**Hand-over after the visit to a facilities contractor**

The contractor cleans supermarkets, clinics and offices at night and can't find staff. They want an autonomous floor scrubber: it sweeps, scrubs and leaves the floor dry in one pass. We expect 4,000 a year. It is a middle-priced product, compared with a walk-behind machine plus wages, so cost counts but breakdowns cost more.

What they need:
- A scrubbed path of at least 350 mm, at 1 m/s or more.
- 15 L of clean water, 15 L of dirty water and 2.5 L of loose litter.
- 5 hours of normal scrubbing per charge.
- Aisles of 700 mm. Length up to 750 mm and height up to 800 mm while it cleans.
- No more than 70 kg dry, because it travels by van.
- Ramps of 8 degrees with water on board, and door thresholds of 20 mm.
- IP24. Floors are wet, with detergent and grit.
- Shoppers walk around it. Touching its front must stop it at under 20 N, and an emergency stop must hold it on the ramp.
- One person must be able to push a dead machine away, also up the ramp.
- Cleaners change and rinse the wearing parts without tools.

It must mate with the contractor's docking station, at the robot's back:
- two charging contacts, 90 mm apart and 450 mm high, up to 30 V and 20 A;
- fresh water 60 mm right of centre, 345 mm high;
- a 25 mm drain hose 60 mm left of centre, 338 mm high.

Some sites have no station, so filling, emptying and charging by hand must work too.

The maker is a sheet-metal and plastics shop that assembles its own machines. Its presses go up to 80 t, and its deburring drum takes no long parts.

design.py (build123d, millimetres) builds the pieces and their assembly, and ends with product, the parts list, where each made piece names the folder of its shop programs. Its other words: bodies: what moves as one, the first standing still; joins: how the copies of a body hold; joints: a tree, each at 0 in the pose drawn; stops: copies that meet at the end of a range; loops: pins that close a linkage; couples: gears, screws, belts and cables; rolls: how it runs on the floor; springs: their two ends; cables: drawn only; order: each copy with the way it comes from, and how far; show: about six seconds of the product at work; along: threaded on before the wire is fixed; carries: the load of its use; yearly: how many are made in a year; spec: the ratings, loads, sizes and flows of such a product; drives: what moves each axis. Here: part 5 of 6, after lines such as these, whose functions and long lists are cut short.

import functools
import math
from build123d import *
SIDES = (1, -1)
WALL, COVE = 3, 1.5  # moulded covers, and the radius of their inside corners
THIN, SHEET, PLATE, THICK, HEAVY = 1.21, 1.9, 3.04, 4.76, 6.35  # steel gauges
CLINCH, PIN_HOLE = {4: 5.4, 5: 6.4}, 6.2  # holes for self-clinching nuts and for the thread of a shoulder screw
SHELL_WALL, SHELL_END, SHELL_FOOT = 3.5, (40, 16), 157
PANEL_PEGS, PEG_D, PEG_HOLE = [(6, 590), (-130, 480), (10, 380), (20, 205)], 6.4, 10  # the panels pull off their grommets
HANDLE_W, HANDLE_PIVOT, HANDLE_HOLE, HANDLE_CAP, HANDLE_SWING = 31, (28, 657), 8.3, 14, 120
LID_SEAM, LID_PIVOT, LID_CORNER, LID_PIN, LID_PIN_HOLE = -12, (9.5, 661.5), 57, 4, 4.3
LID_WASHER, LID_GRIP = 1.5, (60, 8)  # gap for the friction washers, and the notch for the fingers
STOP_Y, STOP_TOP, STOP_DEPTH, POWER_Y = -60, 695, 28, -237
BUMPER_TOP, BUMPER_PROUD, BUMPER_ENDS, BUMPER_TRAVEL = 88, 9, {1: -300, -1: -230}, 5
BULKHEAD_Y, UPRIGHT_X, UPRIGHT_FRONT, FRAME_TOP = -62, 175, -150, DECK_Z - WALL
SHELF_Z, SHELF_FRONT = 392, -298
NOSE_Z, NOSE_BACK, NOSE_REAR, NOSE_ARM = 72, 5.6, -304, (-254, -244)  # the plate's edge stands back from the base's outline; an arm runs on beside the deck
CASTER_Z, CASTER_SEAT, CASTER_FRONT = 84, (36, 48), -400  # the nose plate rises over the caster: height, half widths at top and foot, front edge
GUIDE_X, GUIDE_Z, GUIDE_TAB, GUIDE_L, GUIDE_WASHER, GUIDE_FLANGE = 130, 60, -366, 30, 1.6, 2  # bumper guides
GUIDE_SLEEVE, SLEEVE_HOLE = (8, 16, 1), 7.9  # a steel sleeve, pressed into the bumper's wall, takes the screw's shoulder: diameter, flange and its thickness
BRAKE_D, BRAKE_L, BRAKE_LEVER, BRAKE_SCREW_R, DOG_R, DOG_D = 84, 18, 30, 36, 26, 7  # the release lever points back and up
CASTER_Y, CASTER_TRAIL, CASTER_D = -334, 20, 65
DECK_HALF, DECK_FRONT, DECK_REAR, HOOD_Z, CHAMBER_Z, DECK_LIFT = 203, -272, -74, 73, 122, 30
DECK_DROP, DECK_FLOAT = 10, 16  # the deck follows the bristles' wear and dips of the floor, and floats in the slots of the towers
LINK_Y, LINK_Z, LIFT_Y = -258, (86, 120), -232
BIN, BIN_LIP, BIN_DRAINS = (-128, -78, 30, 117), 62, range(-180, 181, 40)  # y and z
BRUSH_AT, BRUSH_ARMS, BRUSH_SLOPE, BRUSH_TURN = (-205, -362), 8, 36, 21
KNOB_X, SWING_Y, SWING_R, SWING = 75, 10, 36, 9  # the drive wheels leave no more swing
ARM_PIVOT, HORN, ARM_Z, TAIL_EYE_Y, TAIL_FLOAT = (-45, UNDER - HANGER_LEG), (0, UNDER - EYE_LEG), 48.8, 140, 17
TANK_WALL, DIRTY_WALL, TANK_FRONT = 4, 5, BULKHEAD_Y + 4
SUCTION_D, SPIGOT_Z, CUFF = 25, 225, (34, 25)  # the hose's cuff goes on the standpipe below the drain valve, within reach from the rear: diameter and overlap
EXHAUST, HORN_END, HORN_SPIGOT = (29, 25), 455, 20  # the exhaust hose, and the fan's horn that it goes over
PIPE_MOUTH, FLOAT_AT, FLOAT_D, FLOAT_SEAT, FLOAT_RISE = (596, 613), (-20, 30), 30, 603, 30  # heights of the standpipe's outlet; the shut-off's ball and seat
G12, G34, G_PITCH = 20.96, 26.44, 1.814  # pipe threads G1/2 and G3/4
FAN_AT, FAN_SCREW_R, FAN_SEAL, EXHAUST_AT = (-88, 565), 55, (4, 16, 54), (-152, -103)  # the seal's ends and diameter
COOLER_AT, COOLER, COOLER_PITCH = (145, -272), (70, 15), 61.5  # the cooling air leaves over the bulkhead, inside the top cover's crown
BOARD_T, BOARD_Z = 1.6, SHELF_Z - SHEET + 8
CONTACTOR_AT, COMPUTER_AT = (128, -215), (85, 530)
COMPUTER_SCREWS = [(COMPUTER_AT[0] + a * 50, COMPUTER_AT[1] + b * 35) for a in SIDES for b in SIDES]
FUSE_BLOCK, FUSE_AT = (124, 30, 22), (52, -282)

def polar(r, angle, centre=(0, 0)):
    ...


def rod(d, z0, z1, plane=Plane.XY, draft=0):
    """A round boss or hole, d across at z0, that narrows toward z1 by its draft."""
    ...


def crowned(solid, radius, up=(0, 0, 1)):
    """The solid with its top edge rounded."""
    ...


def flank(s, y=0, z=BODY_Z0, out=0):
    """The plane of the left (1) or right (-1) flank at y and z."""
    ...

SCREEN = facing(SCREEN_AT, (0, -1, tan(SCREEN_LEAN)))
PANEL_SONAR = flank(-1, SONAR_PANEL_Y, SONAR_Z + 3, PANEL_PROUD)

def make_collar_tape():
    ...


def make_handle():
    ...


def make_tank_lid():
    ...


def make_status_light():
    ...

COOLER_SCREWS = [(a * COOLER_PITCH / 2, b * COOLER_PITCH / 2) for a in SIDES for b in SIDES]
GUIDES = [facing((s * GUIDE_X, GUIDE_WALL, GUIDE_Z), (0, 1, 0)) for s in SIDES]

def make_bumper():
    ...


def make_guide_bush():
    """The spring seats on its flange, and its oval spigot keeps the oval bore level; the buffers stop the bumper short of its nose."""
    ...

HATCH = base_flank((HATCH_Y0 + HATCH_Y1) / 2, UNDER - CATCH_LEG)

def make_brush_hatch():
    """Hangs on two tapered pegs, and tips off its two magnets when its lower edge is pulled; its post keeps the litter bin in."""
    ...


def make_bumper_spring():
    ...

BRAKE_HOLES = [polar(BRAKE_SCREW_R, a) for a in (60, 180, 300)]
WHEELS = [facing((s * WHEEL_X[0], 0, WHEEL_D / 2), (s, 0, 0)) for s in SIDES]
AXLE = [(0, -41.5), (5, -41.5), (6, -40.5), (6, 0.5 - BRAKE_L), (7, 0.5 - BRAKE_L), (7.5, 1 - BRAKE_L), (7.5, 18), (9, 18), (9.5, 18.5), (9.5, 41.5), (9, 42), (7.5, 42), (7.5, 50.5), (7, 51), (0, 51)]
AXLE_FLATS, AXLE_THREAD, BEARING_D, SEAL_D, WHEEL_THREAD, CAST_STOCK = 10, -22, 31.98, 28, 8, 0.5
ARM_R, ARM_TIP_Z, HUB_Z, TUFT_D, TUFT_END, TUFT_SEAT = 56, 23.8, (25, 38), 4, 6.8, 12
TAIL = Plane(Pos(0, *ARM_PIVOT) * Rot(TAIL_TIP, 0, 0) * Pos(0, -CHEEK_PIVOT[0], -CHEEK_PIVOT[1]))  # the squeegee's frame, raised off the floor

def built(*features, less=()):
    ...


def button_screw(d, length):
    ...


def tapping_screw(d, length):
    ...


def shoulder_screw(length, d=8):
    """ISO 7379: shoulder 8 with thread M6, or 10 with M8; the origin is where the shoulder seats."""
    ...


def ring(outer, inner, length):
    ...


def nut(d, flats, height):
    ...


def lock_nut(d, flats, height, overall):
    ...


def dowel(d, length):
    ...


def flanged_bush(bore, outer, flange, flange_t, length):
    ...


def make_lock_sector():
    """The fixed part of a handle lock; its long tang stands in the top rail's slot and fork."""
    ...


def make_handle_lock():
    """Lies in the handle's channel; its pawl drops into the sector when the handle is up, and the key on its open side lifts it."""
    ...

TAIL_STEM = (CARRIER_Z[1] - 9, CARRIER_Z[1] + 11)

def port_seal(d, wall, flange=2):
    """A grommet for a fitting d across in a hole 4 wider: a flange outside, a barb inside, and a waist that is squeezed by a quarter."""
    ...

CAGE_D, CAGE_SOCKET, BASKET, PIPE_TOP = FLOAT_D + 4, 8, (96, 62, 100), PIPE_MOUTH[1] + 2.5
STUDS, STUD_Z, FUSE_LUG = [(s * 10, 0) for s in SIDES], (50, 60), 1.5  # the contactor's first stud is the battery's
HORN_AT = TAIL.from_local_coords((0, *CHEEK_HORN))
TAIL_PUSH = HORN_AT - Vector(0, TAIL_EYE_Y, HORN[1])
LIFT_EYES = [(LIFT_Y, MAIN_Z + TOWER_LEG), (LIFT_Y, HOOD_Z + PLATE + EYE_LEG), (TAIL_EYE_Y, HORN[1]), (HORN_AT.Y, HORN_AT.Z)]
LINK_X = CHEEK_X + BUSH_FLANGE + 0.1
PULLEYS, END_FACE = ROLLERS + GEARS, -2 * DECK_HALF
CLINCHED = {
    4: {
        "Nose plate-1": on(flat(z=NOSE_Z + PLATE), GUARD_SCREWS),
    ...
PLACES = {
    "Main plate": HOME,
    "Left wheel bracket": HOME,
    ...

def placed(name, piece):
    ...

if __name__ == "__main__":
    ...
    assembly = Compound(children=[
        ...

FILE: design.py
        Location() * make_collar_tape(),  # Collar tape-1
        Location() * make_tank_lid(),  # Tank lid-1
        Location() * make_handle(),  # Handle-1
        Location() * make_status_light(),  # Status light-1
        Location() * make_bumper(),  # Bumper-1
        *placed("Brush hatch", make_brush_hatch()),  # Brush hatch
        *placed("Hatch magnet", dowel(8, 3)),  # Hatch magnet
        *placed("Liner screw", button_screw(4, 12)),  # Liner screw
        *placed("Base screw", button_screw(4, 8)),  # Base screw
        *placed("Shell screw", button_screw(4, 8)),  # Shell screw
        *placed("Panel grommet", port_seal(PEG_HOLE - 4, SHELL_WALL, 1.5)),  # Panel grommet

        *placed("Rear screw", tapping_screw(3.5, 13)),  # Rear screw
        *placed("Screen screw", tapping_screw(3.5, 13)),  # Screen screw
        *placed("Top screw", button_screw(4, 12)),  # Top screw
        *placed("Ear screw", button_screw(5, 16)),  # Ear screw
        *placed("Light screw", tapping_screw(3.5, 13)),  # Light screw
        *placed("Handle screw", shoulder_screw(25)),  # Handle screw
        *placed("Handle nut", nut(6, 10, 5.2)),  # Handle nut
        *placed("Handle cap", built(crowned(rod(HANDLE_CAP + 0.5, -4, 3), 2))),  # Handle cap
        *placed("Handle lock", make_handle_lock()),  # Handle lock
        *placed("Lock sector", make_lock_sector()),  # Lock sector
        *placed("Lock screw", tapping_screw(3.5, 13)),  # Lock screw
        *placed("Lid pin", dowel(LID_PIN, 10)),  # Lid pin
        *placed("Friction washer", ring(10, LID_PIN + 0.2, LID_WASHER + 0.4)),  # Friction washer
        *placed("Guide screw", shoulder_screw(GUIDE_L)),  # Guide screw
        *placed("Guide washer", ring(16, 8.4, GUIDE_WASHER)),  # Guide washer
        *placed("Guide nut", lock_nut(6, 10, 5.2, 7)),  # Guide nut
        *placed("Guide sleeve", flanged_bush(PIN_HOLE, *GUIDE_SLEEVE, WALL)),  # Guide sleeve
        *placed("Guide bush", make_guide_bush()),  # Guide bush
        *placed("Bumper spring", make_bumper_spring()),  # Bumper spring
    ])


# ---------------------------------------------------------------- The product

GREY, DARK, TEAL, BLACK, POWDER = "#d6d9e2 plastic", "#2e3138 plastic", "#35c2c6 plastic", "#121316 plastic", "dark grey paint"
BRAKE, LOCK = "spring-applied brake 8 N m, coil 24 V 8 W, with hand release lever and a switch that the lever opens", "locking hinge for a folding handle, 55 N m, hardened steel, with release key"
BEARING, END_BEARING = "sealed stainless ball bearing S608-2RS, 8 x 22 x 7", "sealed stainless flanged ball bearing SF608-2RS, 8 x 22 x 7"
SHUT_OFF = "push-in mesh float cage 34 with its ball"


def made(folder, material, finish, **more):
    return {"folder": folder, "material": material, "finish": finish, **more}


def bought(name, finish=None, material=None, grams=None, **more):
    return {key: value for key, value in {"bought": name, "finish": finish, "material": material, "grams": grams, **more}.items() if value}


def threads(d, pitch, places, z0, z1, male=False):
    return [{"male": male, "d": d, "pitch": pitch, "from": [x, y, z0], "to": [x, y, z1]} for x, y in places]


PIECES = {
    "Main plate": made("main_plate", "steel DC01", POWDER),
    "Left wheel bracket": made("left_wheel_bracket", "steel DC01", POWDER),
    "Right wheel bracket": made("right_wheel_bracket", "steel DC01", POWDER),
    "Eye bracket": made("eye_bracket", "steel DC01", "zinc steel"),
    "Hanger": made("hanger", "mild steel S235", "zinc steel"),
    "Hatch catch": made("hatch_catch", "steel DC01", "zinc steel"),
    "Lift tower": made("lift_tower", "steel DC01", "zinc steel"),
    "Left nose cheek": made("left_nose_cheek", "mild steel S235", POWDER),
    "Right nose cheek": made("right_nose_cheek", "mild steel S235", POWDER),
    "Nose plate": made("nose_plate", "mild steel S235", POWDER),
    "Bumper guard": made("bumper_guard", "aluminium 5052-H32", "#d6d9e2 paint"),
    "Bulkhead": made("bulkhead", "steel DC01", POWDER),
    "Left upright": made("left_upright", "steel DC01", POWDER),
    "Right upright": made("right_upright", "steel DC01", POWDER),
    "Left top rail": made("left_top_rail", "mild steel S235", "zinc steel"),
    "Right top rail": made("right_top_rail", "mild steel S235", "zinc steel"),
    "Shelf": made("shelf", "steel DC01", "zinc steel"),
    "Socket bracket": made("socket_bracket", "steel DC01", "zinc steel"),
    "Pivot ear": made("pivot_ear", "stainless steel 304", "stainless steel"),
    "Clinch nut M4": bought("CLINCH M4"),
    "Clinch nut M5": bought("CLINCH M5"),
    "Plate screw": bought("ISO10642 M5x10"),
    "Tower screw": bought("ISO7380 M5x10"),
    "Nose screw": bought("ISO7380 M5x8"),
    "Guard screw": bought("ISO7380 M4x40"),
    "Guard post": bought("spacer 8 x 4.3 x 28", "blackened steel", "stainless steel", 7.9),
    "Buffer": bought("EPDM edge buffer profile 70 Shore A for 3 mm plate, 30 long", "black rubber", "rubber EPDM", 3),
    "Upright screw": bought("ISO7380 M5x8"),
    "Bulkhead screw": bought("ISO7380 M4x6"),
    "Rail screw": bought("ISO7380 M5x8"),
    "Shelf screw": bought("ISO7380 M4x6"),
    "Socket screw": bought("ISO7380 M4x6"),
    "Axle": made("axle", "steel C45", "zinc steel", threads=threads(12, 1.75, [(0, 0)], AXLE[0][1], AXLE_THREAD, True)),
    "Wheel shell": made("wheel_shell", "aluminium A380", "aluminium"),
    "Wheel cover": made("wheel_cover", "aluminium A380", "#8f9298 paint"),
    "Tyre": made("tyre", "rubber NBR", "#2b2c30 rubber"),
    "Stator": bought("wound stator of a 24 V 150 W outer-rotor motor, with Hall sensors and 1024-count encoder", "copper", "steel", 1050),
    "Magnet ring": bought("rotor ring with 28 bonded NdFeB magnets", "nickel", "steel", 320),
    "Hub bearing inner": bought("BEARING 6002"),
    "Hub bearing outer": bought("BEARING 6002"),
    "Hub seal": bought("lip seal 20 x 28 x 4 NBR", "black rubber", "rubber NBR", 3),
    "Axle sleeve": bought("ground spacer sleeve 15 x 20 x 27", "stainless steel", "stainless steel", 29),
    "Wheel screw": bought("ISO7045 M3x8"),
    "Axle nut": bought("ISO7040 M12"),
    "Brake": bought(BRAKE, "zinc steel", "steel", 720, threads=threads(4, 0.7, BRAKE_HOLES, -BRAKE_L, 8 - BRAKE_L)),
    "Brake disc": bought(BRAKE, "blackened steel", "steel", 70),
    "Brake screw": bought("ISO7380 M4x12"),
    "Motor plug": bought("sealed and keyed in-line motor plug with its socket, 3 x 25 A and 7 signals, 9.8 across", BLACK, "PA6", 12),
    "Lead potting": bought("neutral-cure silicone sealant, injected round the lead", "#8f9298 rubber", "silicone", 0.6),
    "Tip wheel": bought("nylon wheel 40 x 15, bore 10, 80 kg", DARK, "PA6", 20),
    "Tip screw": bought("shoulder screw 10 x 16 M8", "stainless steel", "stainless steel", 24, threads=threads(8, 1.25, [(0, 0)], 0, -13, True)),
    "Caster plate": bought("stainless twin-wheel swivel caster 65 mm, 80 kg, double ball race", "stainless steel", "stainless steel", 110),
    "Caster fork": bought("stainless twin-wheel swivel caster 65 mm, 80 kg, double ball race", "stainless steel", "stainless steel", 160),
    "Caster wheels": bought("stainless twin-wheel swivel caster 65 mm, 80 kg, double ball race", "#2b2c30 rubber", "polyurethane", 180),
    "Caster screw": bought("ISO7380 M5x12"),
    "Caster nut": bought("ISO4032 M5"),
    "Deck hood": made("deck_hood", "aluminium 6063-T6", "black anodised aluminium"),
    "Deck bracket": made("deck_bracket", "stainless steel 304", "stainless steel"),
    "Deck link": made("deck_link", "stainless steel 304", "stainless steel"),
    "Pivot bush": bought("flanged plain bush 8 x 10 x 5.7", "#e8e2c8 plastic", "acetal (POM)", 1),
    "Pivot screw": bought("shoulder screw 8 x 6 M6", "stainless steel", "stainless steel", 9, threads=threads(6, 1, [(0, 0)], 0, -11, True)),
    "Pivot nut": bought("ISO7040 M6"),
    "Cheek nut": bought("ISO4032 M6"),  # with thread locker
    "Hood screw": bought("ISO7380 M5x8"),
    "Eye screw": bought("ISO7380 M5x12"),
    "Belt case": made("belt_case", "PBT-GF30", DARK),
    "Case cover": made("case_cover", "stainless steel 304", "#2e3138 paint"),
    "Case gasket": made("case_gasket", "foam", "black foam"),
    "Case screw": bought("ISO7380 M4x12"),
    "Cover screw": bought("TAPPING 3.5x13"),
    "Brush motor": bought("brushless motor 57 mm, 24 V 120 W 1800 rpm, with Hall sensors and cross-drilled shaft", "black paint", "aluminium", 1150, threads=threads(4, 0.7, [polar(19, a) for a in (45, 135, 225, 315)], 0, -8)),
    "Motor shaft": bought("brushless motor 57 mm, 24 V 120 W 1800 rpm, with Hall sensors and cross-drilled shaft", "steel", "steel", 22),
    "Motor screw": bought("ISO7380 M4x10"),
    "Roller shaft": made("roller_shaft", "stainless steel 303", "stainless steel"),
    "Driving pin": bought("ISO2338 3x20"),
    "Pulley pin": bought("ISO2338 3x20"),
    "Deck bearing inner": bought(BEARING, "stainless steel", "stainless steel", 4),
    "Deck bearing outer": bought(BEARING, "stainless steel", "stainless steel", 8),
    "Shaft seal": bought("lip seal 12 x 22 x 4 NBR", "black rubber", "rubber NBR", 2),
    "End bearing inner": bought(END_BEARING, "stainless steel", "stainless steel", 4),
    "End bearing outer": bought(END_BEARING, "stainless steel", "stainless steel", 9),
    "Bearing cap": bought("flush rubber plug 22", "#26272b rubber", "rubber EPDM", 1),
    "Gear pulley": made("gear_pulley", "acetal (POM)", "white plastic"),
    "Roller pulley": made("roller_pulley", "acetal (POM)", "white plastic"),
    "Belt washer": bought("wide washer 8.4 x 20 x 1.5", "stainless steel", "stainless steel", 3),
    "Pulley clip": bought("DIN6799 6"),
    "Belt": bought("toothed belt HTD 216-3M-6", "black rubber", "rubber", 4),
    "Roller": bought("cylindrical scrubbing brush 400 x 64, nylon on a PP core", "#3b3f48 plastic", "PP", 380),
    "End plate": made("end_plate", "aluminium 5052-H32", "aluminium"),
    "Thumb screw": bought("knurled thumb screw M4 x 16", "stainless steel", "stainless steel", 7, threads=threads(4, 0.7, [(0, 0)], 0, -16, True)),
    "Litter bin": made("litter_bin", "PP", DARK),
    "Spray bar": made("spray_bar", "stainless steel 304", "stainless steel"),
    "Spray elbow": bought("push-fit elbow 8 to 6", BLACK, "PBT", 6),
    "Spray seal": bought("EPDM sleeve 8 x 11 x 4", "black rubber", "rubber EPDM", 0.3),
    "Spray plug": bought("tube plug 6", BLACK, "rubber EPDM", 1),
    "Skirt": made("skirt", "rubber NBR", "#26272b rubber"),
    "Skirt strip": made("skirt_strip", "stainless steel 304", "stainless steel"),
    "Skirt screw": bought("knurled thumb screw M4 x 8", "stainless steel", "stainless steel", 4, threads=threads(4, 0.7, [(0, 0)], 0, -8, True)),
    "Skirt stud": bought("hardened flush-head self-clinching stud M4 x 12 for stainless sheet", "stainless steel", "stainless steel 420", 1.2, threads=threads(4, 0.7, [(0, 0)], -SHEET, -12, True)),
    "Skirt nut": bought("knurled nut M4, 12 x 4", "stainless steel", "stainless steel", 2.4, threads=threads(4, 0.7, [(0, 0)], 0, 4)),
    "Comb": made("comb", "rubber NBR", "#26272b rubber"),
    "Comb strip": made("comb_strip", "stainless steel 304", "#2e3138 paint"),
    "Comb screw": bought("ISO7380 M4x8"),
    "Deck fork": bought("fixed caster 32 mm, side mounting in slots", DARK, "stainless steel", 25),
    "Deck wheel": bought("fixed caster 32 mm, side mounting in slots", "#2b2c30 rubber", "polyurethane", 18),
    "Fork screw": bought("ISO7380 M4x8"),
    "Deck actuator": bought("linear actuator 24 V 25 W, 750 N, 10 mm/s, 40 mm stroke, self-locking lead screw with adjustable end switches", "aluminium", "aluminium", 420),
    "Deck rod": bought("linear actuator 24 V 25 W, 750 N, 10 mm/s, 40 mm stroke, self-locking lead screw with adjustable end switches", "stainless steel", "stainless steel", 110),
    "Tail actuator": bought("linear actuator 24 V 25 W, 750 N, 10 mm/s, 30 mm stroke, self-locking lead screw with adjustable end switches", "aluminium", "aluminium", 400),
    "Tail rod": bought("linear actuator 24 V 25 W, 750 N, 10 mm/s, 30 mm stroke, self-locking lead screw with adjustable end switches", "stainless steel", "stainless steel", 95),
    "Clevis pin": bought("clevis pin 8 x 50 with groove", "zinc steel", "steel", 21),
    "Arm pin": bought("clevis pin 8 x 60 with groove", "zinc steel", "steel", 25),
    "Spring pin": made("spring_pin", "stainless steel 303", "stainless steel"),
    "Pin clip": bought("DIN6799 6"),
    "Side motor": bought("planetary gear motor 36 mm, 24 V 15 W, 27:1, 150 rpm, sealed output bearing", "steel", "steel", 200, threads=threads(3, 0.5, [polar(14, a) for a in (45, 135, 225, 315)], 0, 6)),
    "Side shaft": bought("planetary gear motor 36 mm, 24 V 15 W, 27:1, 150 rpm, sealed output bearing", "steel", "steel", 25, threads=threads(4, 0.7, [(0, 0)], HUB_Z[0] + 3, HUB_Z[0] + 13)),
    "Side motor screw": bought("ISO7045 M3x8"),
    "Brush hub": made("brush_hub", "TPU", DARK),
    "Tuft": bought("tuft of nylon bristles 4 x 59", BLACK, "nylon", 1),
    "Hub screw": bought("ISO7380 M4x10"),  # with thread locker; the shaft's flat carries the torque
    "Squeegee arm": made("squeegee_arm", "stainless steel 304", "stainless steel"),
    "Arm cheek": made("arm_cheek", "stainless steel 304", "stainless steel"),
    "Spring post": bought("shoulder screw 8 x 20 M6", "stainless steel", "stainless steel", 14, threads=threads(6, 1, [(0, 0)], 0, -11, True)),
    "Post nut": bought("ISO7040 M6"),
    "Squeegee spring": made("squeegee_spring", "stainless steel 304", "stainless steel"),
    "Squeegee yoke": made("squeegee_yoke", "stainless steel 304", "stainless steel"),
    "Squeegee carrier": made("squeegee_carrier", "PA6-GF30", DARK),
    "Rear blade": made("rear_blade", "rubber NR", "#b5372f rubber"),
    "Front blade": made("front_blade", "rubber NR", "#b5372f rubber"),
    "Tip seal": made("tip_seal", "rubber NR", "#b5372f rubber"),
    "Rear strap": made("rear_strap", "stainless steel 304", "#2e3138 paint"),
    "Front strap": made("front_strap", "stainless steel 304", "#2e3138 paint"),
    "Strap screw": bought("knurled thumb screw M4 x 40", "stainless steel", "stainless steel", 7, threads=threads(4, 0.7, [(0, 0)], 0, -40, True)),
    "Strap spacer": bought("spacer 8 x 4.3 x 20", "stainless steel", "stainless steel", 5.6),
    "Strap nut": bought("knurled nut M4, 12 x 4", "stainless steel", "stainless steel", 2.4, threads=threads(4, 0.7, [(0, 0)], 0, 4)),
    "Knob insert": bought("INSERT M6x10"),
    "Star knob": bought("star knob M6 x 12", BLACK, "PA6", 14, threads=threads(6, 1, [(0, 0)], 0, -12, True)),
    "Guide roller": made("guide_roller", "acetal (POM)", DARK),
    "Roller washer": bought("wide washer 4.3 x 14", "blackened steel", "stainless steel", 1),
    "Roller screw": bought("TAPPING 4.2x16"),
    "Tail fork": bought("stem caster 25 mm, M6 x 20", DARK, "stainless steel", 26, threads=threads(6, 1, [(0, 0)], *TAIL_STEM, True)),
    "Tail wheel": bought("stem caster 25 mm, M6 x 20", "#2b2c30 rubber", "polyurethane", 10),
    "Tail nut": bought("ISO7040 M6", "blackened steel", "steel"),
    "Setting nut": bought("ISO4035 M6", "blackened steel", "steel"),
    "Hose elbow": bought("suction hose elbow cuff 25", DARK, "rubber EPDM", 30),
    "Clean tank": made("clean_tank", "HDPE", "#e6ecec plastic"),
    "Dirty tank": made("dirty_tank", "HDPE", "#b9bec2 plastic"),
    "Tank tray": made("tank_tray", "PP", BLACK),
    "Tank cap": made("tank_cap", "PP", "#2f7fd0 plastic"),
    "Mouth seal": bought("EPDM edge seal profile for a 5 mm wall, joined to a ring", "black rubber", "rubber EPDM", 15),
    "Filler neck": made("filler_neck", "PP", "#e6ecec plastic"),
    "Filler cap": made("filler_cap", "TPE", "#2f7fd0 plastic"),
    "Tray screw": bought("TAPPING 4.2x16"),
    "Outlet boss": bought("spin-weld boss G1/2", "#e6ecec plastic", "HDPE", 3, threads=threads(G12, G_PITCH, [(0, 0)], 3, -6)),
    "Drain boss": bought("spin-weld boss G3/4", "#b9bec2 plastic", "HDPE", 4, threads=threads(G34, G_PITCH, [(0, 0)], 3, -DIRTY_WALL - 1)),
    "Strainer": bought("screw-in outlet G1/2 with O-ring and 80 mesh strainer", BLACK, "PP", 14, threads=threads(G12, G_PITCH, [(0, 0)], 0, -9, True)),
    "Fill coupling": bought("docking water coupling M20 with check valve", BLACK, "acetal (POM)", 20, threads=threads(20, 1, [(0, 0)], 0, -9, True)),
    "Fill nut": bought("panel nut M20 x 1", BLACK, "PA6", 1, threads=threads(20, 1, [(0, 0)], 0, 3)),
    "Standpipe": bought("spin-weld standpipe 32 with side outlet and beaded hose spigot 28", "#b9bec2 plastic", "HDPE", 103),
    "Basket": bought("stainless strainer basket 96 x 62 x 100, 1 mm mesh", "stainless steel", "stainless steel", 70),
    "Hose cuff": bought("wire-reinforced PU suction hose 25, 280 long, with screw-on EPDM cuff 28", DARK, "rubber EPDM", 70),
    "Cuff clip": bought("worm drive hose clip 25-40", "stainless steel", "stainless steel", 12),
    "Riser": bought("tank suction elbow with float seat, M36 x 1.5, spigot 32", "grey plastic", "PP", 45, threads=threads(36, 1.5, [(0, 0)], -DIRTY_WALL, 6, True)),
    "Float cage": bought(SHUT_OFF, "grey plastic", "PP", 8),
    "Float ball": bought(SHUT_OFF, "white plastic", "PP", 7),
    "Riser nut": bought("thin nut M36 x 1.5", BLACK, "PP", 2, threads=threads(36, 1.5, [(0, 0)], 0, 4)),
    "Drain valve": bought("motorised ball valve DN20 G3/4 with union and hand knob, 24 V 5 W", BLACK, "PP", 240, threads=threads(G34, G_PITCH, [(0, 0)], 0, 8, True)),
    "Level switch": bought("float level switch", "white plastic", "PP", 12),
    "Full sensor": bought("optical level sensor 12 mm, 5 V", "white plastic", "PC", 6),
    "Empty sensor": bought("optical level sensor 12 mm, 5 V", "white plastic", "PC", 6),
    "Fill seal": bought("flanged EPDM tank grommet 20 in 24", "black rubber", "rubber EPDM", 2),
    "Filler seal": bought("flanged EPDM tank grommet 36 in 40", "black rubber", "rubber EPDM", 4),
    "Riser seal": bought("flat EPDM gasket 36 x 46 x 2.4", "black rubber", "rubber EPDM", 2),
    "Level seal": bought("flanged EPDM tank grommet 12 in 16, wall 5", "black rubber", "rubber EPDM", 1.3),
    "Sensor seal": bought("flanged EPDM tank grommet 12 in 16, wall 4", "black rubber", "rubber EPDM", 1.2),
    "Small grommet": bought("cable grommet 16", "black rubber", "rubber EPDM", 0.8),
    "Bulkhead grommet": bought("cable grommet 16", "black rubber", "rubber EPDM", 0.8),
    "Sensor grommet": bought("cable grommet 6.5", "black rubber", "rubber EPDM", 0.3),
    "Exhaust grommet": bought("hose grommet 29 in 31", "black rubber", "rubber EPDM", 1.5),
    "Hose grommet": bought("cable grommet 38", "black rubber", "rubber EPDM", 1.9),
    "Loom grommet": bought("cable grommet 22", "black rubber", "rubber EPDM", 1.1),
    "Oval grommet": bought("oval cable grommet 38 x 16", "black rubber", "rubber EPDM", 1.5),
    "Fan": bought("brushless bypass suction fan 24 V 250 W 15 kPa, with driver, rubber mounts and silencer", "#c9cfc8 paint", "aluminium", 1400, threads=threads(4, 0.7, [polar(FAN_SCREW_R, a) for a in (90, 210, 330)], 0, 8)),
    "Fan seal": bought("EPDM bellows seal for pipe 32 in a bore of 54, for 4 mm of offset", "black rubber", "rubber EPDM", 11),
    "Exhaust hose": bought("EPDM air hose 25 x 29, 314 long", "black rubber", "rubber EPDM", 62),
    "Exhaust clip": bought("worm drive hose clip 20-32", "stainless steel", "stainless steel", 11),
    "Fan screw": bought("ISO7380 M4x8"),
    "Cooling fan": bought("axial fan 70 x 15, 12 V 2 W, 35 m3/h, with M4 inserts", BLACK, "PBT", 45, threads=threads(4, 0.7, COOLER_SCREWS, 0, COOLER[1])),
    "Cooling screw": bought("ISO7380 M4x10"),
    "Pump": bought("diaphragm water pump 24 V 10 W, 0.5 L/min", BLACK, "PP", 260),
    "Water valve": bought("solenoid valve 24 V 5 W, normally closed", "#2f5fb0 plastic", "PA6", 110),
    "Pump screw": bought("ISO7380 M5x8"),
    "Battery": bought("LiFePO4 battery 25.6 V 50 Ah with BMS protection, thermistor, 60 A fuse, CAN gauge, load plug, and two plugged charge ports, each with a 25 A fuse, a blocking diode and a switch", "#27407a plastic", "ABS", 12000),
    "Battery screw": bought("ISO7380 M5x10"),
    "Motor board": made("motor_board", "FR4", "green"),
    "Control board": made("control_board", "FR4", "green"),
    "Board post": bought("STANDOFF M3x8"),
    "Board pad": bought("self-adhesive board support 8 x 6", "white plastic", "PA6", 0.4),
    "Board screw": bought("ISO7045 M3x6"),
    "Contactor": bought("DC contactor 50 A, coil 24 V 3 W", BLACK, "PBT", 190, threads=threads(8, 1.25, STUDS, *STUD_Z, True)),
    "Stud fuse": bought("sealed stud-mount holder M8 with blade fuse 5 A 32 V", BLACK, "PA6", 12),
    "Stud nut": bought("ISO4032 M8"),
    "Fuse block": bought("fuse block 32 V 60 A with five self-resetting blade breakers and negative bus", BLACK, "PBT", 90),
    "Contactor screw": bought("ISO7380 M4x8"),
    "Computer": bought("embedded computer RK3588, 12 V 18 W, with 4G, Wi-Fi, CAN and inertial unit", "aluminium", "aluminium", 480, threads=threads(4, 0.7, [(x - COMPUTER_AT[0], y - COMPUTER_AT[1]) for x, y in COMPUTER_SCREWS], 0, 9)),
    "Lidar": bought("scanning lidar 270 degrees, 12 V 3 W", "#24252c plastic", "PC-ABS", 160),
    "Lidar screw": bought("TAPPING 3.5x9.5"),
    "Front camera": bought("depth camera, USB 5 V 2.5 W", BLACK, "aluminium", 90),
    "Front camera screw": bought("TAPPING 3.5x9.5"),
    "Nose camera": bought("short-range depth camera, USB 5 V 2 W", BLACK, "aluminium", 60),
    "Nose camera screw": bought("TAPPING 3.5x9.5"),
    "Top camera": bought("fisheye camera, USB 5 V 1 W", BLACK, "PC-ABS", 25),
    "Top camera screw": bought("TAPPING 3.5x9.5"),
    "Rear camera": bought("sealed time-of-flight camera M22, 110 degree field, USB 5 V 2 W", BLACK, "aluminium", 25, threads=threads(22, 1, [(0, 0)], 0, -14, True)),
    "Rear camera nut": bought("panel nut M22 x 1", BLACK, "PA6", 2, threads=threads(22, 1, [(0, 0)], 0, 4)),
    "Sonar": bought("sealed ultrasonic sensor 21 mm, 5 V", "#24252c plastic", "PBT", 12),
    "Display": bought("10.1 inch LCD module, 12 V 4 W", BLACK, "glass", 260),
    "Screen gasket": made("screen_gasket", "foam", "black foam"),
    "Screen glass": bought("cover glass with touch sensor, 1.8 mm", "#17171a paint", "glass", 190),
    "Stop switch": bought("emergency stop button 22 mm, two normally closed contacts, twist to release", DARK, "PA6", 30, threads=threads(22, 1, [(0, 0)], 0, -14, True)),
    "Stop knob": bought("emergency stop button 22 mm, two normally closed contacts, twist to release", "#e8402f plastic", "PA6", 10),
    "Stop nut": bought("panel nut M22 x 1", BLACK, "PA6", 2, threads=threads(22, 1, [(0, 0)], 0, 4)),
    "Power button": bought("sealed push button 19 mm", BLACK, "aluminium", 15, threads=threads(19, 1, [(0, 0)], 0, -14, True)),
    "Key switch": bought("key switch 19 mm, 24 V 5 A", "chrome", "zinc", 40, threads=threads(19, 1, [(0, 0)], 0, -14, True)),
    "Charging socket": bought("charging socket 19 mm, 30 V 20 A", "nickel", "zinc", 30, threads=threads(19, 1, [(0, 0)], 0, -14, True)),
    "Panel nut": bought("panel nut M19 x 1", "nickel", "brass", 4, threads=threads(19, 1, [(0, 0)], 0, 3)),
    "Contact": bought("charging contact plate 30 V 20 A with M5 stud", "nickel", "copper", 22, threads=threads(5, 0.8, [(0, 0)], -WALL, -14, True)),
    "Contact washer": bought("wide washer 5.3 x 15", "nickel", "brass", 1.6),
    "Contact lug": bought("crimp ring terminal M5, 4 mm2", "nickel", "copper", 2),
    "Lock washer": bought("spring lock washer M5", "stainless steel", "stainless steel", 0.4),
    "Contact nut": bought("ISO4032 M5"),
    "Dock plug": bought("sealed and keyed in-line plug with its socket, 2 x 30 A", BLACK, "PA6", 14),
    "Rear plug": bought("sealed and keyed in-line plug with its socket, 6 signals, 9.8 across", BLACK, "PA6", 8),
    "LED strip": bought("self-adhesive RGB LED strip 5 V 2 W", "white plastic", "silicone", 5),
    "Bumper sensor": bought("forked light barrier 5 V", BLACK, "PBT", 4),
    "Sensor screw": bought("ISO7045 M3x6"),
    "Base cover": made("base_cover", "PC-ABS", GREY),
    "Slot liner": made("slot_liner", "PC-ABS", GREY),
    "Front shell": made("front_shell", "PC-ABS", GREY),
    "Left panel": made("left_panel", "ABS", TEAL),
    "Right panel": made("right_panel", "ABS", TEAL),
    "Panel plate": made("panel_plate", "ABS", TEAL),
    "Rear cover": made("rear_cover", "ABS", TEAL),
    "Sonar plate": made("sonar_plate", "ABS", GREY),
    "Flank flap": made("flank_flap", "TPU", GREY),
    "Front window": made("front_window", "PC", BLACK),
    "Nose window": made("nose_window", "PC", "#2a2a2e plastic"),
    "Turret window": made("turret_window", "PC", BLACK),
    "Screen housing": made("screen_housing", "PC-ABS", DARK),
    "Top cover": made("top_cover", "PC-ABS", DARK),
    "Rim tape": bought("self-adhesive closed-cell EPDM foam tape 3 x 1.5", "black foam", "foam", 0.6),
    "Collar tape": bought("self-adhesive closed-cell EPDM foam tape 8 x 10", "black foam", "foam", 4),
    "Tank lid": made("tank_lid", "PC-ABS", DARK),
    "Handle": made("handle", "PA6-GF30", DARK),
    "Status light": made("status_light", "PC", "#9cc8f5 plastic"),
    "Bumper": made("bumper", "PP", "#b4b8c2 plastic"),
    "Brush hatch": made("brush_hatch", "ABS", GREY),
    "Hatch magnet": bought("MAGNET 8x3"),
    "Liner screw": bought("ISO7380 M4x12"),
    "Base screw": bought("ISO7380 M4x8"),
    "Shell screw": bought("ISO7380 M4x8"),
    "Panel grommet": bought("panel grommet 6 in 10", "black rubber", "rubber EPDM", 0.6),
    "Rear screw": bought("TAPPING 3.5x13"),
    "Screen screw": bought("TAPPING 3.5x13"),
    "Top screw": bought("ISO7380 M4x12"),
    "Ear screw": bought("ISO7380 M5x16"),
    "Light screw": bought("TAPPING 3.5x13"),
    "Handle screw": bought("shoulder screw 8 x 25 M6, class 12.9, zinc flake", "zinc steel", "steel", 16, threads=threads(6, 1, [(0, 0)], 0, -11, True)),
    "Handle nut": bought("ISO4032 M6"),  # with thread locker
    "Handle cap": bought("domed rubber plug 14", "#26272b rubber", "rubber EPDM", 1.2),
    "Handle lock": bought(LOCK, "blackened steel", "steel", 45),
    "Lock sector": bought(LOCK, "blackened steel", "steel", 33),
    "Lock screw": bought("TAPPING 3.5x13"),
    "Lid pin": bought("ISO2338 4x10"),
    "Friction washer": bought("self-adhesive rubber washer 4.2 x 10 x 1.9", "black rubber", "rubber EPDM", 0.2),
    "Guide screw": bought("shoulder screw 8 x 30 M6", "stainless steel", "stainless steel", 18, threads=threads(6, 1, [(0, 0)], 0, -11, True)),
    "Guide washer": bought("ISO7089 M8"),
    "Guide nut": bought("ISO7040 M6"),
    "Guide sleeve": bought("flanged compression limiter M6, 8 x 3, flange 16 x 1", "stainless steel", "stainless steel", 1.8),
    "Guide bush": made("guide_bush", "acetal (POM)", "white plastic"),
    "Bumper spring": made("bumper_spring", "stainless steel 304", "stainless steel"),
}


def every(*names):
    return [f"{name}-{k + 1}" for name in names for k in range(len(PLACES[name]))]


def some(name, *numbers):
    return [f"{name}-{k}" for k in numbers]


def put(copies, way, travel=60, **more):
    return {"put": every(copies) if isinstance(copies, str) else copies, "from": [round(v, 5) for v in Vector(way).normalized()], "travel": travel, **more}


def plane_of(copy):
    name, _, number = copy.rpartition("-")
    return PLACES[name][int(number) - 1]


def along(copies, sign=1, travel=25, axis="z_dir"):
    """Steps that bring copies in along their own axes, one step for each direction."""
    steps = {}
    for copy in every(copies) if isinstance(copies, str) else copies:
        steps.setdefault(tuple(round(sign * v, 5) for v in getattr(plane_of(copy), axis)), []).append(copy)
    return [put(same, way, travel) for way, same in steps.items()]


def from_the_side(name):
    """Screws that are brought in from the flanks, and then driven."""
    copies = {s: [copy for copy in every(name) if plane_of(copy).origin.X * s > 0] for s in SIDES}
    return [{"put": same, "path": [list(plane_of(same[0]).z_dir * 10), [s * 120, 0, 0]]} for s, same in copies.items()]


def clips(copies):
    return along(copies, -1, 12, "x_dir")


def group(name, first, *steps):
    return {"group": name, "steps": [{"put": [first]}, *steps]}


def clinch(holder):
    """Steps that press a sheet piece's nuts in."""
    return along([copy for copy, sheet in CLINCH_NUTS.items() if sheet == holder], 1, 8)


def with_nuts(copies, way):
    """Steps that fit sheet pieces whose nuts were pressed in beforehand."""
    return [put([f"@{copy} with nuts"], way) for copy in copies]


def hinge(name, on, at, axis, moves=None, **more):
    return {"name": name, "type": "hinge", "on": on, "moves": moves or name, "at": list(at), "axis": list(axis), **more}


def slide(name, on, at, axis, travel, moves=None, **more):
    return {**hinge(name, on, at, axis, moves, range=travel, **more), "type": "slide"}


X, Y, Z = Vector(1, 0, 0), Vector(0, 1, 0), Vector(0, 0, 1)
LID_SWING, TAIL_RISE = 94.5, 11.5  # the actuator's stroke that lifts the blades' ends 30 off the floor
TAIL_DROP = round(TAIL_PUSH.length - (TAIL_EYE_Y - HORN[0]), 1)  # and the stroke that sets the squeegee level on its wheels
TAIL_BEND, TAIL_SLACK = 1.3, 3  # the last of that stroke bends the blades; it draws back further, so that the squeegee follows dips
CLINCH_NUTS = {f"Clinch nut M{d}-{k}": holder for d, sheets in CLINCHED.items() for k, holder in enumerate((holder for holder, planes in sheets.items() for _ in planes), 1)}


def wheel_parts(k):
    return [*(f"{name}-{k}" for name in ("Wheel shell", "Wheel cover", "Tyre", "Magnet ring", "Hub seal", "Brake disc")), *some("Hub bearing outer", 2 * k - 1, 2 * k), *some("Wheel screw", *range(6 * k - 5, 6 * k + 1))]


def roller_parts(k):
    return [*(f"{name}-{k}" for name in ("Roller shaft", "Driving pin", "Pulley pin", "Roller pulley", "Pulley clip", "Roller", "End bearing inner")), *some("Deck bearing inner", 2 * k - 1, 2 * k)]


LINKS = ["upper left link", "upper right link", "lower left link", "lower right link"]
BODIES = {
    "chassis": ["Main plate-1"],
    "left wheel": wheel_parts(1),
    "right wheel": wheel_parts(2),
    "caster swivel": every("Caster fork"),
    "caster wheels": every("Caster wheels"),
    "left tip wheel": ["Tip wheel-1"],
    "right tip wheel": ["Tip wheel-2"],
    **{link: [f"Deck link-{k}", *some("Pivot bush", 2 * k - 1, 2 * k)] for k, link in enumerate(LINKS, 1)},
    "deck": [
        *every("Deck hood", "Deck bracket", "Hood screw", "Eye screw", "Belt case", "Case cover", "Case gasket", "Case screw", "Cover screw", "Brush motor", "Motor screw", "Deck bearing outer", "Shaft seal", "Belt"),
        *every("End plate", "End bearing outer", "Bearing cap", "Thumb screw"),
        *every("Spray bar", "Spray seal", "Spray elbow", "Spray plug", "Skirt", "Skirt strip", "Skirt screw", "Skirt stud", "Skirt nut", "Comb", "Comb strip", "Comb screw", "Deck fork", "Fork screw"),
        *some("Eye bracket", 1, 2), *some("Pivot screw", 2, 4, 6, 8), *some("Pivot nut", 1, 2, 3, 4), "Clevis pin-2", "Pin clip-2",
        *(copy for copy, holder in CLINCH_NUTS.items() if holder in ("Deck bracket-1", "Eye bracket-1", "Eye bracket-2")),
    ],
    "brush motor": ["Motor shaft-1", "Pulley pin-3", "Gear pulley-1", "Belt washer-1", "Pulley clip-3"],
    "countershaft": ["Roller shaft-3", "Pulley pin-4", "Gear pulley-2", "Belt washer-2", "Pulley clip-4", *some("Deck bearing inner", 5, 6)],
    "front roller": roller_parts(1),
    "rear roller": roller_parts(2),
    "litter bin": every("Litter bin"),
    "left deck wheel": ["Deck wheel-1"],
    "right deck wheel": ["Deck wheel-2"],
    "deck actuator": every("Deck actuator"),
    "deck rod": every("Deck rod"),
    "side brush": every("Side shaft", "Brush hub", "Tuft", "Hub screw"),
    "squeegee arm": ["Squeegee arm-1", *every("Arm cheek", "Spring post", "Post nut"), "Pivot bush-9", "Clevis pin-3", "Pin clip-3"],
    "squeegee actuator": every("Tail actuator"),
    "squeegee rod": every("Tail rod"),
    "squeegee": [
        *every("Squeegee yoke", "Squeegee carrier", "Rear blade", "Front blade", "Tip seal", "Rear strap", "Front strap", "Strap screw", "Strap spacer", "Strap nut", "Knob insert", "Star knob"),
        *every("Roller washer", "Roller screw", "Tail fork", "Tail nut", "Setting nut", "Hose elbow"), *some("Pivot screw", 9, 10), *some("Pivot nut", 5, 6), "Pivot bush-10",
    ],
    "left guide roller": ["Guide roller-1"],
    "right guide roller": ["Guide roller-2"],
    "left tail wheel": ["Tail wheel-1"],
    "right tail wheel": ["Tail wheel-2"],
    "bumper": every("Bumper", "Guide screw", "Guide nut", "Guide sleeve"),
    "hatch": every("Brush hatch", "Hatch magnet"),
    "handle": every("Handle", "Handle cap", "Handle lock", "Lock screw"),
    "lid": every("Tank lid"),
    "stop button": every("Stop knob"),
    "float": every("Float ball"),
}

HANDS = ("left", "right")
JOINTS = [
    *(hinge(f"{hand} wheel", "chassis", wheel.origin, X) for hand, wheel in zip(HANDS, WHEELS)),
    hinge("caster swivel", "chassis", (0, CASTER_Y, CASTER_Z - 11), Z),
    hinge("caster wheels", "caster swivel", plane_of("Caster wheels-1").origin, X),
    *(hinge(f"{hand} tip wheel", "chassis", plane.origin, X) for hand, plane in zip(HANDS, PLACES["Tip wheel"])),
    *(hinge(link, "chassis", plane.origin, X) for link, plane in zip(LINKS, PLACES["Deck link"])),
    hinge("deck", LINKS[0], (LINK_X, LINK_Y, LINK_Z[1]), X),
    hinge("deck actuator", "chassis", (0, *LIFT_EYES[0]), X),
    slide("deck lift", "deck actuator", (0, *LIFT_EYES[1]), Z, [-DECK_DROP, DECK_LIFT], "deck rod", holds_by=["Deck actuator-1", "Deck rod-1"]),
    *(hinge(name, "deck", plane.origin, X) for name, plane in zip(("front roller", "rear roller", "brush motor", "countershaft"), PULLEYS)),
    slide("litter bin", "deck", (0, sum(BIN[:2]) / 2, BIN[2]), X, [0, 430], comes_out=True),
    *(hinge(f"{hand} deck wheel", "deck", plane.origin, X) for hand, plane in zip(HANDS, PLACES["Deck wheel"])),
    hinge("side brush", "chassis", (*BRUSH_AT, NOSE_Z), Z),
    hinge("squeegee arm", "chassis", (0, *ARM_PIVOT), X),
    hinge("squeegee actuator", "chassis", (0, *LIFT_EYES[2]), X),
    slide("squeegee lift", "squeegee actuator", HORN_AT, TAIL_PUSH.normalized(), [-TAIL_DROP - TAIL_SLACK, TAIL_RISE], "squeegee rod", holds_by=["Tail actuator-1", "Tail rod-1"]),
    hinge("squeegee swing", "squeegee arm", TAIL.from_local_coords((0, SWING_Y, ARM_Z)), TAIL.z_dir, "squeegee", range=[-SWING, SWING]),
    *(hinge(f"{hand} guide roller", "squeegee", plane.origin, TAIL.z_dir) for hand, plane in zip(HANDS, PLACES["Guide roller"])),
    *(hinge(f"{hand} tail wheel", "squeegee", plane.origin, X) for hand, plane in zip(HANDS, PLACES["Tail wheel"])),
    slide("bumper", "chassis", GUIDES[0].origin, Y, [0, BUMPER_TRAVEL]),
    slide("hatch", "chassis", HATCH.origin, HATCH.z_dir, [0, 480], loose=True),
    hinge("handle", "chassis", (0, *HANDLE_PIVOT), -X, range=[0, HANDLE_SWING], holds_by=["Handle lock-1", "Lock sector-1"]),  # raised, it locks against its stops
    hinge("lid", "chassis", (0, *LID_PIVOT), X, range=[0, LID_SWING], holds_by=["Friction washer-1", "Tank lid-1"]),
    slide("stop button", "chassis", (0, STOP_Y, STOP_TOP), -Z, [0, 5], holds_by=["Stop knob-1", "Stop switch-1"]),
    slide("float", "chassis", plane_of("Float ball-1").origin, Z, [0, FLOAT_RISE], holds_by="load"),
]

JOINS = [
    *([f"{a}-{k}", f"{b}-{k}", how] for k in (1, 2) for a, b, how in (("Tyre", "Wheel shell", "glue"), ("Magnet ring", "Wheel shell", "glue"), ("Lead potting", "Axle", "glue"), ("Hub seal", "Wheel shell", "press"), ("Stator", "Axle", "press"), ("Driving pin", "Roller shaft", "press"), ("Lid pin", "Pivot ear", "press"))),
    *([f"Hub bearing inner-{k}", f"Axle-{(k + 1) // 2}", "press"] for k in range(1, 5)),
    *([f"Hub bearing outer-{k}", f"Wheel {'shell' if k % 2 else 'cover'}-{(k + 1) // 2}", "press"] for k in range(1, 5)),
    *([f"Deck bearing outer-{k}", "Belt case-1", "press"] for k in range(1, 7)),
    *([copy, "End plate-1", "glue"] for copy in every("End bearing outer")),  # retaining compound; the rollers' stubs slide in them
    *([f"Friction washer-{k}", f"Pivot ear-{k}", "glue"] for k in (1, 2)),
    *([boss, tank, "weld"] for boss, tank in (("Outlet boss-1", "Clean tank-1"), ("Drain boss-1", "Dirty tank-1"), ("Standpipe-1", "Dirty tank-1"))),  # spun in
    *([f"Panel grommet-{k}", "Left panel-1" if k <= len(PANEL_PEGS) else "Right panel-1", "press"] for k in range(1, 2 * len(PANEL_PEGS) + 1)),
    *([f"Deck bearing inner-{k}", f"Roller shaft-{(k + 1) // 2}", "press"] for k in range(1, 7)),
    *([copy, holder, "press"] for copy, holder in CLINCH_NUTS.items()),
    *([f"Pivot bush-{k}", f"Deck link-{(k + 1) // 2}" if k < 9 else "Squeegee arm-1", "press"] for k in range(1, 10)),
    *([copy, holder, how] for name, holder, how in (
        ("Spray seal", "Belt case-1", "press"), ("Spray bar", "Spray seal-1", "press"), ("Spray elbow", "Spray bar-1", "press"), ("Spray plug", "Spray bar-1", "press"), ("Tuft", "Brush hub-1", "glue"),
        ("Knob insert", "Squeegee carrier-1", "press"), ("Hose elbow", "Squeegee carrier-1", "press"), ("Handle cap", "Handle-1", "press"),
        ("Shaft seal", "Belt case-1", "press"), ("Bearing cap", "End plate-1", "press"), ("Tip seal", "Squeegee carrier-1", "press"), ("Panel grommet", "Front shell-1", "snap"),
        ("Fill seal", "Clean tank-1", "press"), ("Sensor seal", "Clean tank-1", "press"), ("Full sensor", "Sensor seal-1", "press"), ("Empty sensor", "Sensor seal-2", "press"),
        ("Filler seal", "Clean tank-1", "press"), ("Filler neck", "Filler seal-1", "press"), ("Filler cap", "Filler neck-1", "press"), ("Mouth seal", "Dirty tank-1", "press"), ("Tank cap", "Mouth seal-1", "press"),
        ("Float cage", "Riser-1", "press"), ("Basket", "Standpipe-1", "rests"), ("Hose cuff", "Standpipe-1", "press"), ("Cuff clip", "Hose cuff-1", "clamp"), ("Exhaust hose", "Fan-1", "press"), ("Exhaust clip", "Exhaust hose-1", "clamp"),
        ("Buffer", "Nose plate-1", "clamp"), ("Guide sleeve", "Bumper-1", "press"), ("Skirt stud", "Case cover-1", "press"), ("Case gasket", "Case cover-1", "glue"), ("Rim tape", "Top cover-1", "glue"), ("Collar tape", "Top cover-1", "glue"),
        ("Level seal", "Dirty tank-1", "press"), ("Level switch", "Level seal-1", "press"), ("Fan seal", "Fan-1", "press"), ("Riser", "Fan seal-1", "press"),
        ("Bulkhead grommet", "Bulkhead-1", "press"), ("Sensor grommet", "Bulkhead-1", "press"), ("Small grommet", "Shelf-1", "press"),
        ("Hose grommet", "Main plate-1", "press"), ("Loom grommet", "Main plate-1", "press"), ("Oval grommet", "Main plate-1", "press"),
        ("Board post", "Shelf-1", "press"), ("Hatch magnet", "Brush hatch-1", "glue"), ("LED strip", "Status light-1", "glue"),
        ("Sonar plate", "Front shell-1", "glue"), ("Panel plate", "Right panel-1", "glue"), ("Flank flap", "Front shell-1", "snap"), ("Front window", "Front shell-1", "glue"),
        ("Nose window", "Base cover-1", "glue"), ("Turret window", "Top cover-1", "glue"), ("Screen gasket", "Screen housing-1", "glue"), ("Screen glass", "Screen gasket-1", "glue"), ("Board pad", "Shelf-1", "glue"), ("Display", "Screen glass-1", "glue"),
    ) for copy in every(name)),
    *([copy, holder, "press"] for copy, holder in zip(every("Exhaust grommet"), ("Main plate-1", "Shelf-1"))),

    *([cheek, "Squeegee arm-1", "weld"] for cheek in every("Arm cheek")),  # TIG, from below
    *([f"Sonar-{k}", f"Sonar plate-{(k + 1) // 2}" if k < 9 else "Panel plate-1" if k < 11 else "Rear cover-1", "glue"] for k in range(1, 13)),
]


def hub_motor(k):
    out = WHEELS[k - 1].z_dir
    bearing = lambda n: [f"Hub bearing inner-{n}", f"Hub bearing outer-{n}"]
    return [
        group(f"stator {k}", f"Axle-{k}", put([f"Stator-{k}"], out), {"put": [f"Lead potting-{k}"], "in_place": "poured"}, put(bearing(2 * k), out)),
        group(f"hub motor {k}", f"Wheel shell-{k}", put([f"Tyre-{k}"], -out), put([f"Hub seal-{k}"], -out), put(bearing(2 * k - 1), out), put([f"Magnet ring-{k}"], out), put([f"@stator {k}"], out, 90),
              put([f"Axle sleeve-{k}"], -out), put([f"Wheel cover-{k}"], out), *along(some("Wheel screw", *range(6 * k - 5, 6 * k + 1)))),
        group(f"wheel {k}", f"{('Left', 'Right')[k - 1]} wheel bracket-1", put([f"Brake-{k}", f"Brake disc-{k}"], out), *along(some("Brake screw", *range(3 * k - 2, 3 * k + 1))),
              put([f"@hub motor {k}"], out, 60), *along([f"Axle nut-{k}"]), *along([f"Tip wheel-{k}"]), *along([f"Tip screw-{k}"], 1, 35)),
        put([f"@wheel {k}"], -Z),
    ]


def deck_bearings(*numbers):
    return [f"Deck bearing {ring}-{k}" for k in numbers for ring in ("inner", "outer")]


# Machine screws that have no lock nut carry a locking patch, except those turned by hand; the hub's cover is set in liquid gasket
ORDER = [
    {"put": ["Main plate-1"]},
    *(group(f"{copy} with nuts", copy, *clinch(copy)) for copy in every("Hatch catch", "Eye bracket", "Lift tower", "Deck bracket", "Left upright", "Right upright", "Left top rail", "Right top rail")),
    *along(every("Loom grommet", "Oval grommet", "Hose grommet") + ["Exhaust grommet-1"]),
    *with_nuts(every("Hatch catch") + some("Eye bracket", 3, 4), -Z), put(every("Hanger", "Left nose cheek", "Right nose cheek", "Pump", "Water valve"), -Z), *along("Pump screw"),
    *hub_motor(1), *hub_motor(2), put(some("Motor plug", 1, 2), -Z), put(["Motor plug-3"], Z),
    *along("Plate screw"),
    *with_nuts(every("Lift tower"), Z), *along("Tower screw"),
    # nose: caster, side brush drive, guides of the bumper
    group(
        "nose", "Nose plate-1", *clinch("Nose plate-1"), put(every("Caster plate", "Caster fork", "Caster wheels"), -Z), put(some("Caster nut", 1, 3), Y, 20), put(some("Caster nut", 2, 4), -Y, 20), *along("Caster screw"),
        put(every("Side motor", "Side shaft"), Z), *along("Side motor screw"), put("Guide bush", -Y), put("Bumper sensor", Z), *along("Sensor screw"), put("Bumper spring", -Y), *along("Buffer"),
    ),
    put(["@nose"], -Z, 140), *along("Nose screw"),
    # brush deck
    *(group(f"shaft {k}", f"Roller shaft-{k}", *along([f"Driving pin-{k}"])) for k in (1, 2)),
    group(
        "drive", "Belt case-1", put("Spray seal", -X), *(put(deck_bearings(k), X) for k in (1, 3, 5)), put("Shaft seal", X),
        # each shaft is pressed in against a sleeve on its first bearing's inner ring; the second bearing follows, against the shaft's end
        put(["@shaft 1"], X), put(["@shaft 2"], X), put(["Roller shaft-3"], X), *(put(deck_bearings(k), -X) for k in (2, 4, 6)),
        put(every("Brush motor", "Motor shaft"), X), *along("Motor screw"),
        *({"put": [pin], "path": [list(plane_of(pin).z_dir * 15 * s), [-30, 0, 0]]} for pin, s in zip(every("Pulley pin"), (-1, 1, 1, -1))),
    ),
    group(
        "end plate", "End plate-1", *(put([f"End bearing inner-{k}", f"End bearing outer-{k}"], -X) for k in (1, 2)), put("Bearing cap", X),
        put(["Skirt-1"], X), put(["Skirt strip-1"], X), *along("Skirt screw"),
    ),
    group("case cover", "Case cover-1", *along("Skirt stud"), put("Case gasket", X), put(["Skirt-2"], -X), put(["Skirt strip-2"], -X), *along("Skirt nut")),
    group(
        "deck", "Deck hood-1", *with_nuts(["Deck bracket-1"], Z), *along("Hood screw"), *with_nuts(some("Eye bracket", 1, 2), Z), *along("Eye screw"),
        put("Comb", -Y), put("Comb strip", -Y), *along("Comb screw"), *(put([f"Deck fork-{k}", f"Deck wheel-{k}"], -Y) for k in (1, 2)), *along("Fork screw"),
        put(["@drive"], -X, 130), *along("Case screw"), put(every("Roller pulley") + ["Gear pulley-1"], -X), put(["Gear pulley-2"], -X), put("Belt washer", -X),
        *({"put": [clip], "path": [list(plane_of(clip).x_dir * -9), [-30, 0, 0]]} for clip in every("Pulley clip")),
        {"put": every("Belt"), "in_place": "wound"}, put(["@case cover"], -X), *along("Cover screw"),
        put("Spray bar", X, 460), put("Spray plug", X), put("Spray elbow", -X), put("Roller", X, 420), put(["@end plate"], X), *along("Thumb screw"),
        put(every("Deck actuator", "Deck rod"), Z), put(["Clevis pin-2"], X, 50), *clips(["Pin clip-2"]),
    ),
    put(["@deck"], -Z, 320), put(["Clevis pin-1"], X), *clips(["Pin clip-1"]),
    *(step for k, plane in enumerate(PLACES["Deck link"], 1) for step in (group(f"link {k}", f"Deck link-{k}", *along(some("Pivot bush", 2 * k - 1, 2 * k))), put([f"@link {k}"], plane.z_dir, 12))),
    *along(some("Pivot screw", *range(1, 9)), 1, 19), *along(some("Pivot nut", 1, 2, 3, 4) + every("Cheek nut"), 1, 12),
    # squeegee and its lift
    group(
        "arm", "Squeegee arm-1", put(["Arm cheek-1"], X), put(["Arm cheek-2"], -X), *along(some("Pivot bush", 9, 10)), put("Squeegee yoke", -TAIL.z_dir), *along(some("Pivot screw", 9, 10)), *along(some("Pivot nut", 5, 6)),
        *along("Spring post"), *along("Post nut", 1, 9), put(every("Tail actuator", "Tail rod"), Z), put(["Clevis pin-3"], X), *clips(["Pin clip-3"]),
    ),
    put(["@arm"], -Z, 160), put("Arm pin", X, 62), put("Spring pin", X, 65), *clips(some("Pin clip", 4, 5, 6)), put("Squeegee spring", -Z, 40),
    # covers of the base
    group("base cover", "Base cover-1", *along("Nose window"), put("Nose camera", -Z, 130), *along("Nose camera screw")),
    put(["@base cover"], Z, 280), *along("Base screw"),
    group("liner", "Slot liner-1", put("Lidar", Z), *along("Lidar screw"), put("Cooling fan", Z), *along("Cooling screw")),
    put(["@liner"], Z, 140), *along("Liner screw"),
    group("bumper", "Bumper-1", *along("Guide sleeve", 1, 10), put("Guide nut", -Z)),
    put(["@bumper"], -Y, 200), *along("Guide washer"), *along("Guide screw", 1, 44), put("Guard post", -Z), put("Bumper guard", -Z), *along("Guard screw", 1, 45),
    # tower and electrics
    put("Battery", Z), *along("Battery screw"),
    *with_nuts(every("Left upright", "Right upright"), Z), *along("Upright screw", 1, 80),
    *(group(f"{hand} socket", f"Socket bracket-{k}", put([unit], X * s), *along([f"Panel nut-{k}"], 1, 18)) for k, s, hand, unit in zip((1, 2), SIDES, HANDS, ("Key switch-1", "Charging socket-1"))),
    put(["@left socket"], X), put(["@right socket"], -X), *along("Socket screw"),
    group(
        "shelf", "Shelf-1", *clinch("Shelf-1"), put("Board post", -Z), put("Board pad", Z), *along([*every("Small grommet"), "Exhaust grommet-2"]),
        put(every("Motor board", "Control board", "Contactor", "Fuse block"), Z), *along(every("Board screw", "Contactor screw")), *along("Stud fuse"), *along("Stud nut"),
    ),
    put(["@shelf"], -Y, 240), *along("Shelf screw"), put("Exhaust hose", Z, 480), put("Exhaust clip", Z),
    group("bulkhead", "Bulkhead-1", *clinch("Bulkhead-1"), *along(every("Bulkhead grommet", "Sensor grommet")), put(every("Fan", "Computer"), -Y), *along("Fan screw"), put("Fan seal", Y)),
    {"put": ["@bulkhead"], "path": [[0, 0, HORN_SPIGOT + 2], [0, 380, 0]]}, *from_the_side("Bulkhead screw"),
    *(put([f"@{rail} with nuts"], flank(s).y_dir, 80) for rail, s in zip(every("Left top rail", "Right top rail"), SIDES)),
    # tanks and upper covers
    group("clean tank", "Clean tank-1", *along(every("Outlet boss", "Fill seal", "Sensor seal")), *along("Strainer", 1, 30), *along(every("Full sensor", "Empty sensor"))),
    {"put": ["@clean tank"], "path": [[0, 0, 28], [0, 240, 0]]},
    group("riser", "Riser-1", put("Riser seal", -Y, 40)),
    group(
        "dirty tank", "Dirty tank-1", put("Drain boss", -Z),
        {"put": ["@riser"], "path": [[0, 48, 0], [100, 0, 0], [0, 10, 0], [0, 0, 31], [0, 38, 0], [0, 0, 70]]}, *along("Riser nut", 1, 35), put("Standpipe", -Z, 260), put("Mouth seal", Z), *along("Level seal"), *along("Level switch", 1, 45),
    ),
    group("tray", "Tank tray-1", put(["@dirty tank"], Z, 190), put("Drain valve", -Z)),
    put(["@tray"], Y, 260), *along("Tray screw"), put("Filler seal", Z, 280), put("Filler neck", Z, 290),
    group("suction hose", "Hose cuff-1", put("Cuff clip", Z)),
    {"put": ["@suction hose"], "path": [[0, 0, -CUFF[1] - 1], [0, 130, 0]]},
    group("screen glass", "Screen glass-1", put("Display", -SCREEN.z_dir)),
    group("screen", "Screen housing-1", put("Screen gasket", SCREEN.z_dir), put(["@screen glass"], SCREEN.z_dir)),
    group(
        "shell", "Front shell-1", *along("Front window"), put("Front camera", Y), *along("Front camera screw"), put(["@screen"], SCREEN.z_dir), *along("Screen screw"),
        *along("Sonar plate"), *along(some("Sonar", *range(1, 9))), *along("Flank flap"), *along("Panel grommet"),
    ),
    put(["@shell"], Z, 520), *along(every("Shell screw", "Rail screw")),
    group(
        "rear cover", "Rear cover-1", *along("Contact"), *along("Contact washer"), *along("Contact lug"), *along("Lock washer"), *along("Contact nut"),
        *along("Fill coupling", 1, 40), *along("Fill nut", 1, 30), *along(every("Rear camera") + some("Sonar", 11, 12)), *along("Rear camera nut"),
    ),
    put(["@rear cover"], Y), *along("Rear screw"), {"put": every("Dock plug", "Rear plug"), "path": [[0, 55, 0], [60, 0, 0]]},
    group("light", "Status light-1", put("LED strip", -Z)),
    group(
        "top", "Top cover-1", put("Turret window", Z), put("Top camera", -Z), *along("Top camera screw"), put(every("Stop switch", "Stop knob"), Z), *along("Stop nut", 1, 40), put("Power button", Z), *along(["Panel nut-3"], 1, 30),
        put(every("Rim tape", "Collar tape"), -Z),
    ),
    # the top cover comes down behind the screen's upper edge, and is pushed forward under it
    {"put": ["@top"], "path": [[0, 0, 4], [0, 3, 0], [0, 0, 120]]}, *along("Top screw"), put("Pivot ear", Z), *along("Ear screw"), *along("Friction washer", 1, 5), put(["@light"], Y, 110), *along("Light screw"),
    # these go in last, with the lid raised
    {"put": every("Float cage", "Float ball"), "path": [[0, 0, -CAGE_SOCKET - 1], [45, 0, 0], [0, 0, 140]]}, put("Basket", Z, 160), put(every("Tank cap", "Filler cap"), Z), put("Handle nut", Z),
    group("handle", "Handle-1", *(put([f"Handle lock-{k}", f"Lock sector-{k}"], -Z) for k in (1, 2)), *along("Lock screw")),
    put("Tank lid", Z), *along("Lid pin"), put(["@handle"], Z, 80), *along("Handle screw", 1, 55), *along("Handle cap"),
    group("right panel", "Right panel-1", put("Panel plate", PANEL_SONAR.z_dir), *along(some("Sonar", 9, 10))),
    put("Left panel", flank(1).z_dir, 130), put(["@right panel"], flank(-1).z_dir, 130),
    # tools
    group("side brush", "Brush hub-1", *along("Tuft")),
    put(["@side brush"], -Z, 30), *along("Hub screw"),
    *({"group": f"tail caster {k}", "steps": [{"put": [f"Tail fork-{k}", f"Tail wheel-{k}"]}, put([f"Setting nut-{k}"], TAIL.z_dir)]} for k in (1, 2)),
    group(
        "squeegee", "Squeegee carrier-1", *along("Knob insert"), put(every("Strap spacer", "Tip seal"), -TAIL.z_dir), put("Rear blade", TAIL.y_dir), put("Rear strap", TAIL.y_dir), put("Front blade", -TAIL.z_dir), put("Front strap", -TAIL.z_dir),
        *along("Strap screw", 1, 44), *along("Strap nut", 1, 8), *along("Guide roller"), *along("Roller washer"), *along("Roller screw"),
        *(put([f"@tail caster {k}"], -TAIL.z_dir) for k in (1, 2)), *along("Tail nut"), *along("Hose elbow"),
    ),
    put(["@squeegee"], -TAIL.z_dir, 100), *along("Star knob", 1, 14),
    put("Litter bin", X, 440),
    group("hatch", "Brush hatch-1", *along("Hatch magnet", -1)),
    put(["@hatch"], HATCH.z_dir, 70),
]

# Rails
#   battery 25.6 V, 60 A fuse in the pack -> its plug -> contactor 50 A -> breakers: drive rail 25.6 V, 40 A, 58 A for seconds
#   battery stud of the contactor -> 5 A fuse on that stud -> 1 mm2 lead -> control board -> key switch: logic rail 25.6 V 3 A -> converters 12 V 3 A and 5 V 2 A -> 3.3 V; it returns by the negative bus
#   logic rail -> the stop button's two contacts: stop rail 25.6 V 0.8 A, for the coils of both brakes
#   stop rail -> the switches of both brakes' release levers, in series: run rail 25.6 V 0.13 A, for the contactor's coil; a thrown lever bars driving, and the controller reads both rails
#   charging contacts (by an in-line plug) and socket, 29.2 V 17 A -> one charge port of the pack each, fused at 25 A, which its BMS keeps dead until a charger answers; it reports charge and docking over CAN
# Loads
#   right wheel, left wheel (8 A each, 20 A for seconds), brush motor (5 A, 11 A), with Hall sensors and encoders: motor boards 1, 3, 2, by one hybrid cable each; CAN from the control board
#   brakes (0.33 A each), contactor coil: low-side switches of the control board, on the stop and run rails, which the motors can't feed back;
#     the stop button, the key and a flat battery each cut the drives and let the springs brake both wheels
#   fan (10 A): its own driver, fed by the fuse block; speed signal from the control board
#   deck lift, squeegee lift, side brush, drain valve (2 A each): H-bridges of the control board, on the drive rail
#   pump, water valve: low-side switches of the control board, on the drive rail
#   bumper sensors, level switch, power button, sonars (two chains), LED strip: 5 V inputs and outputs of the control board; cooling fan: its 12 V
#   computer: 12 V and CAN from the control board; it feeds display, lidar, the four cameras, the two rear sonars and the clean tank's two sensors
# Watts while scrubbing at the usual setting: fan 110, rollers 60, wheels 25, side brush and water 10, brakes and contactor 19, computer and sensors 31.
# That is 255, or 5 hours of the 1280 Wh; with fan and rollers at full power it is 490, or 2.6 hours.
RED, LEAD, TUBE = "#b5201c rubber", "black rubber", "#4f86c6 plastic"
BOARD_TOP, FUSE_TOP, STUD_TOP, UNDER_SHELF, LOOM_Y = BOARD_Z + BOARD_T, SHELF_Z + FUSE_BLOCK[2], SHELF_Z + STUD_Z[1], SHELF_Z - 11, BULKHEAD_Y - 7
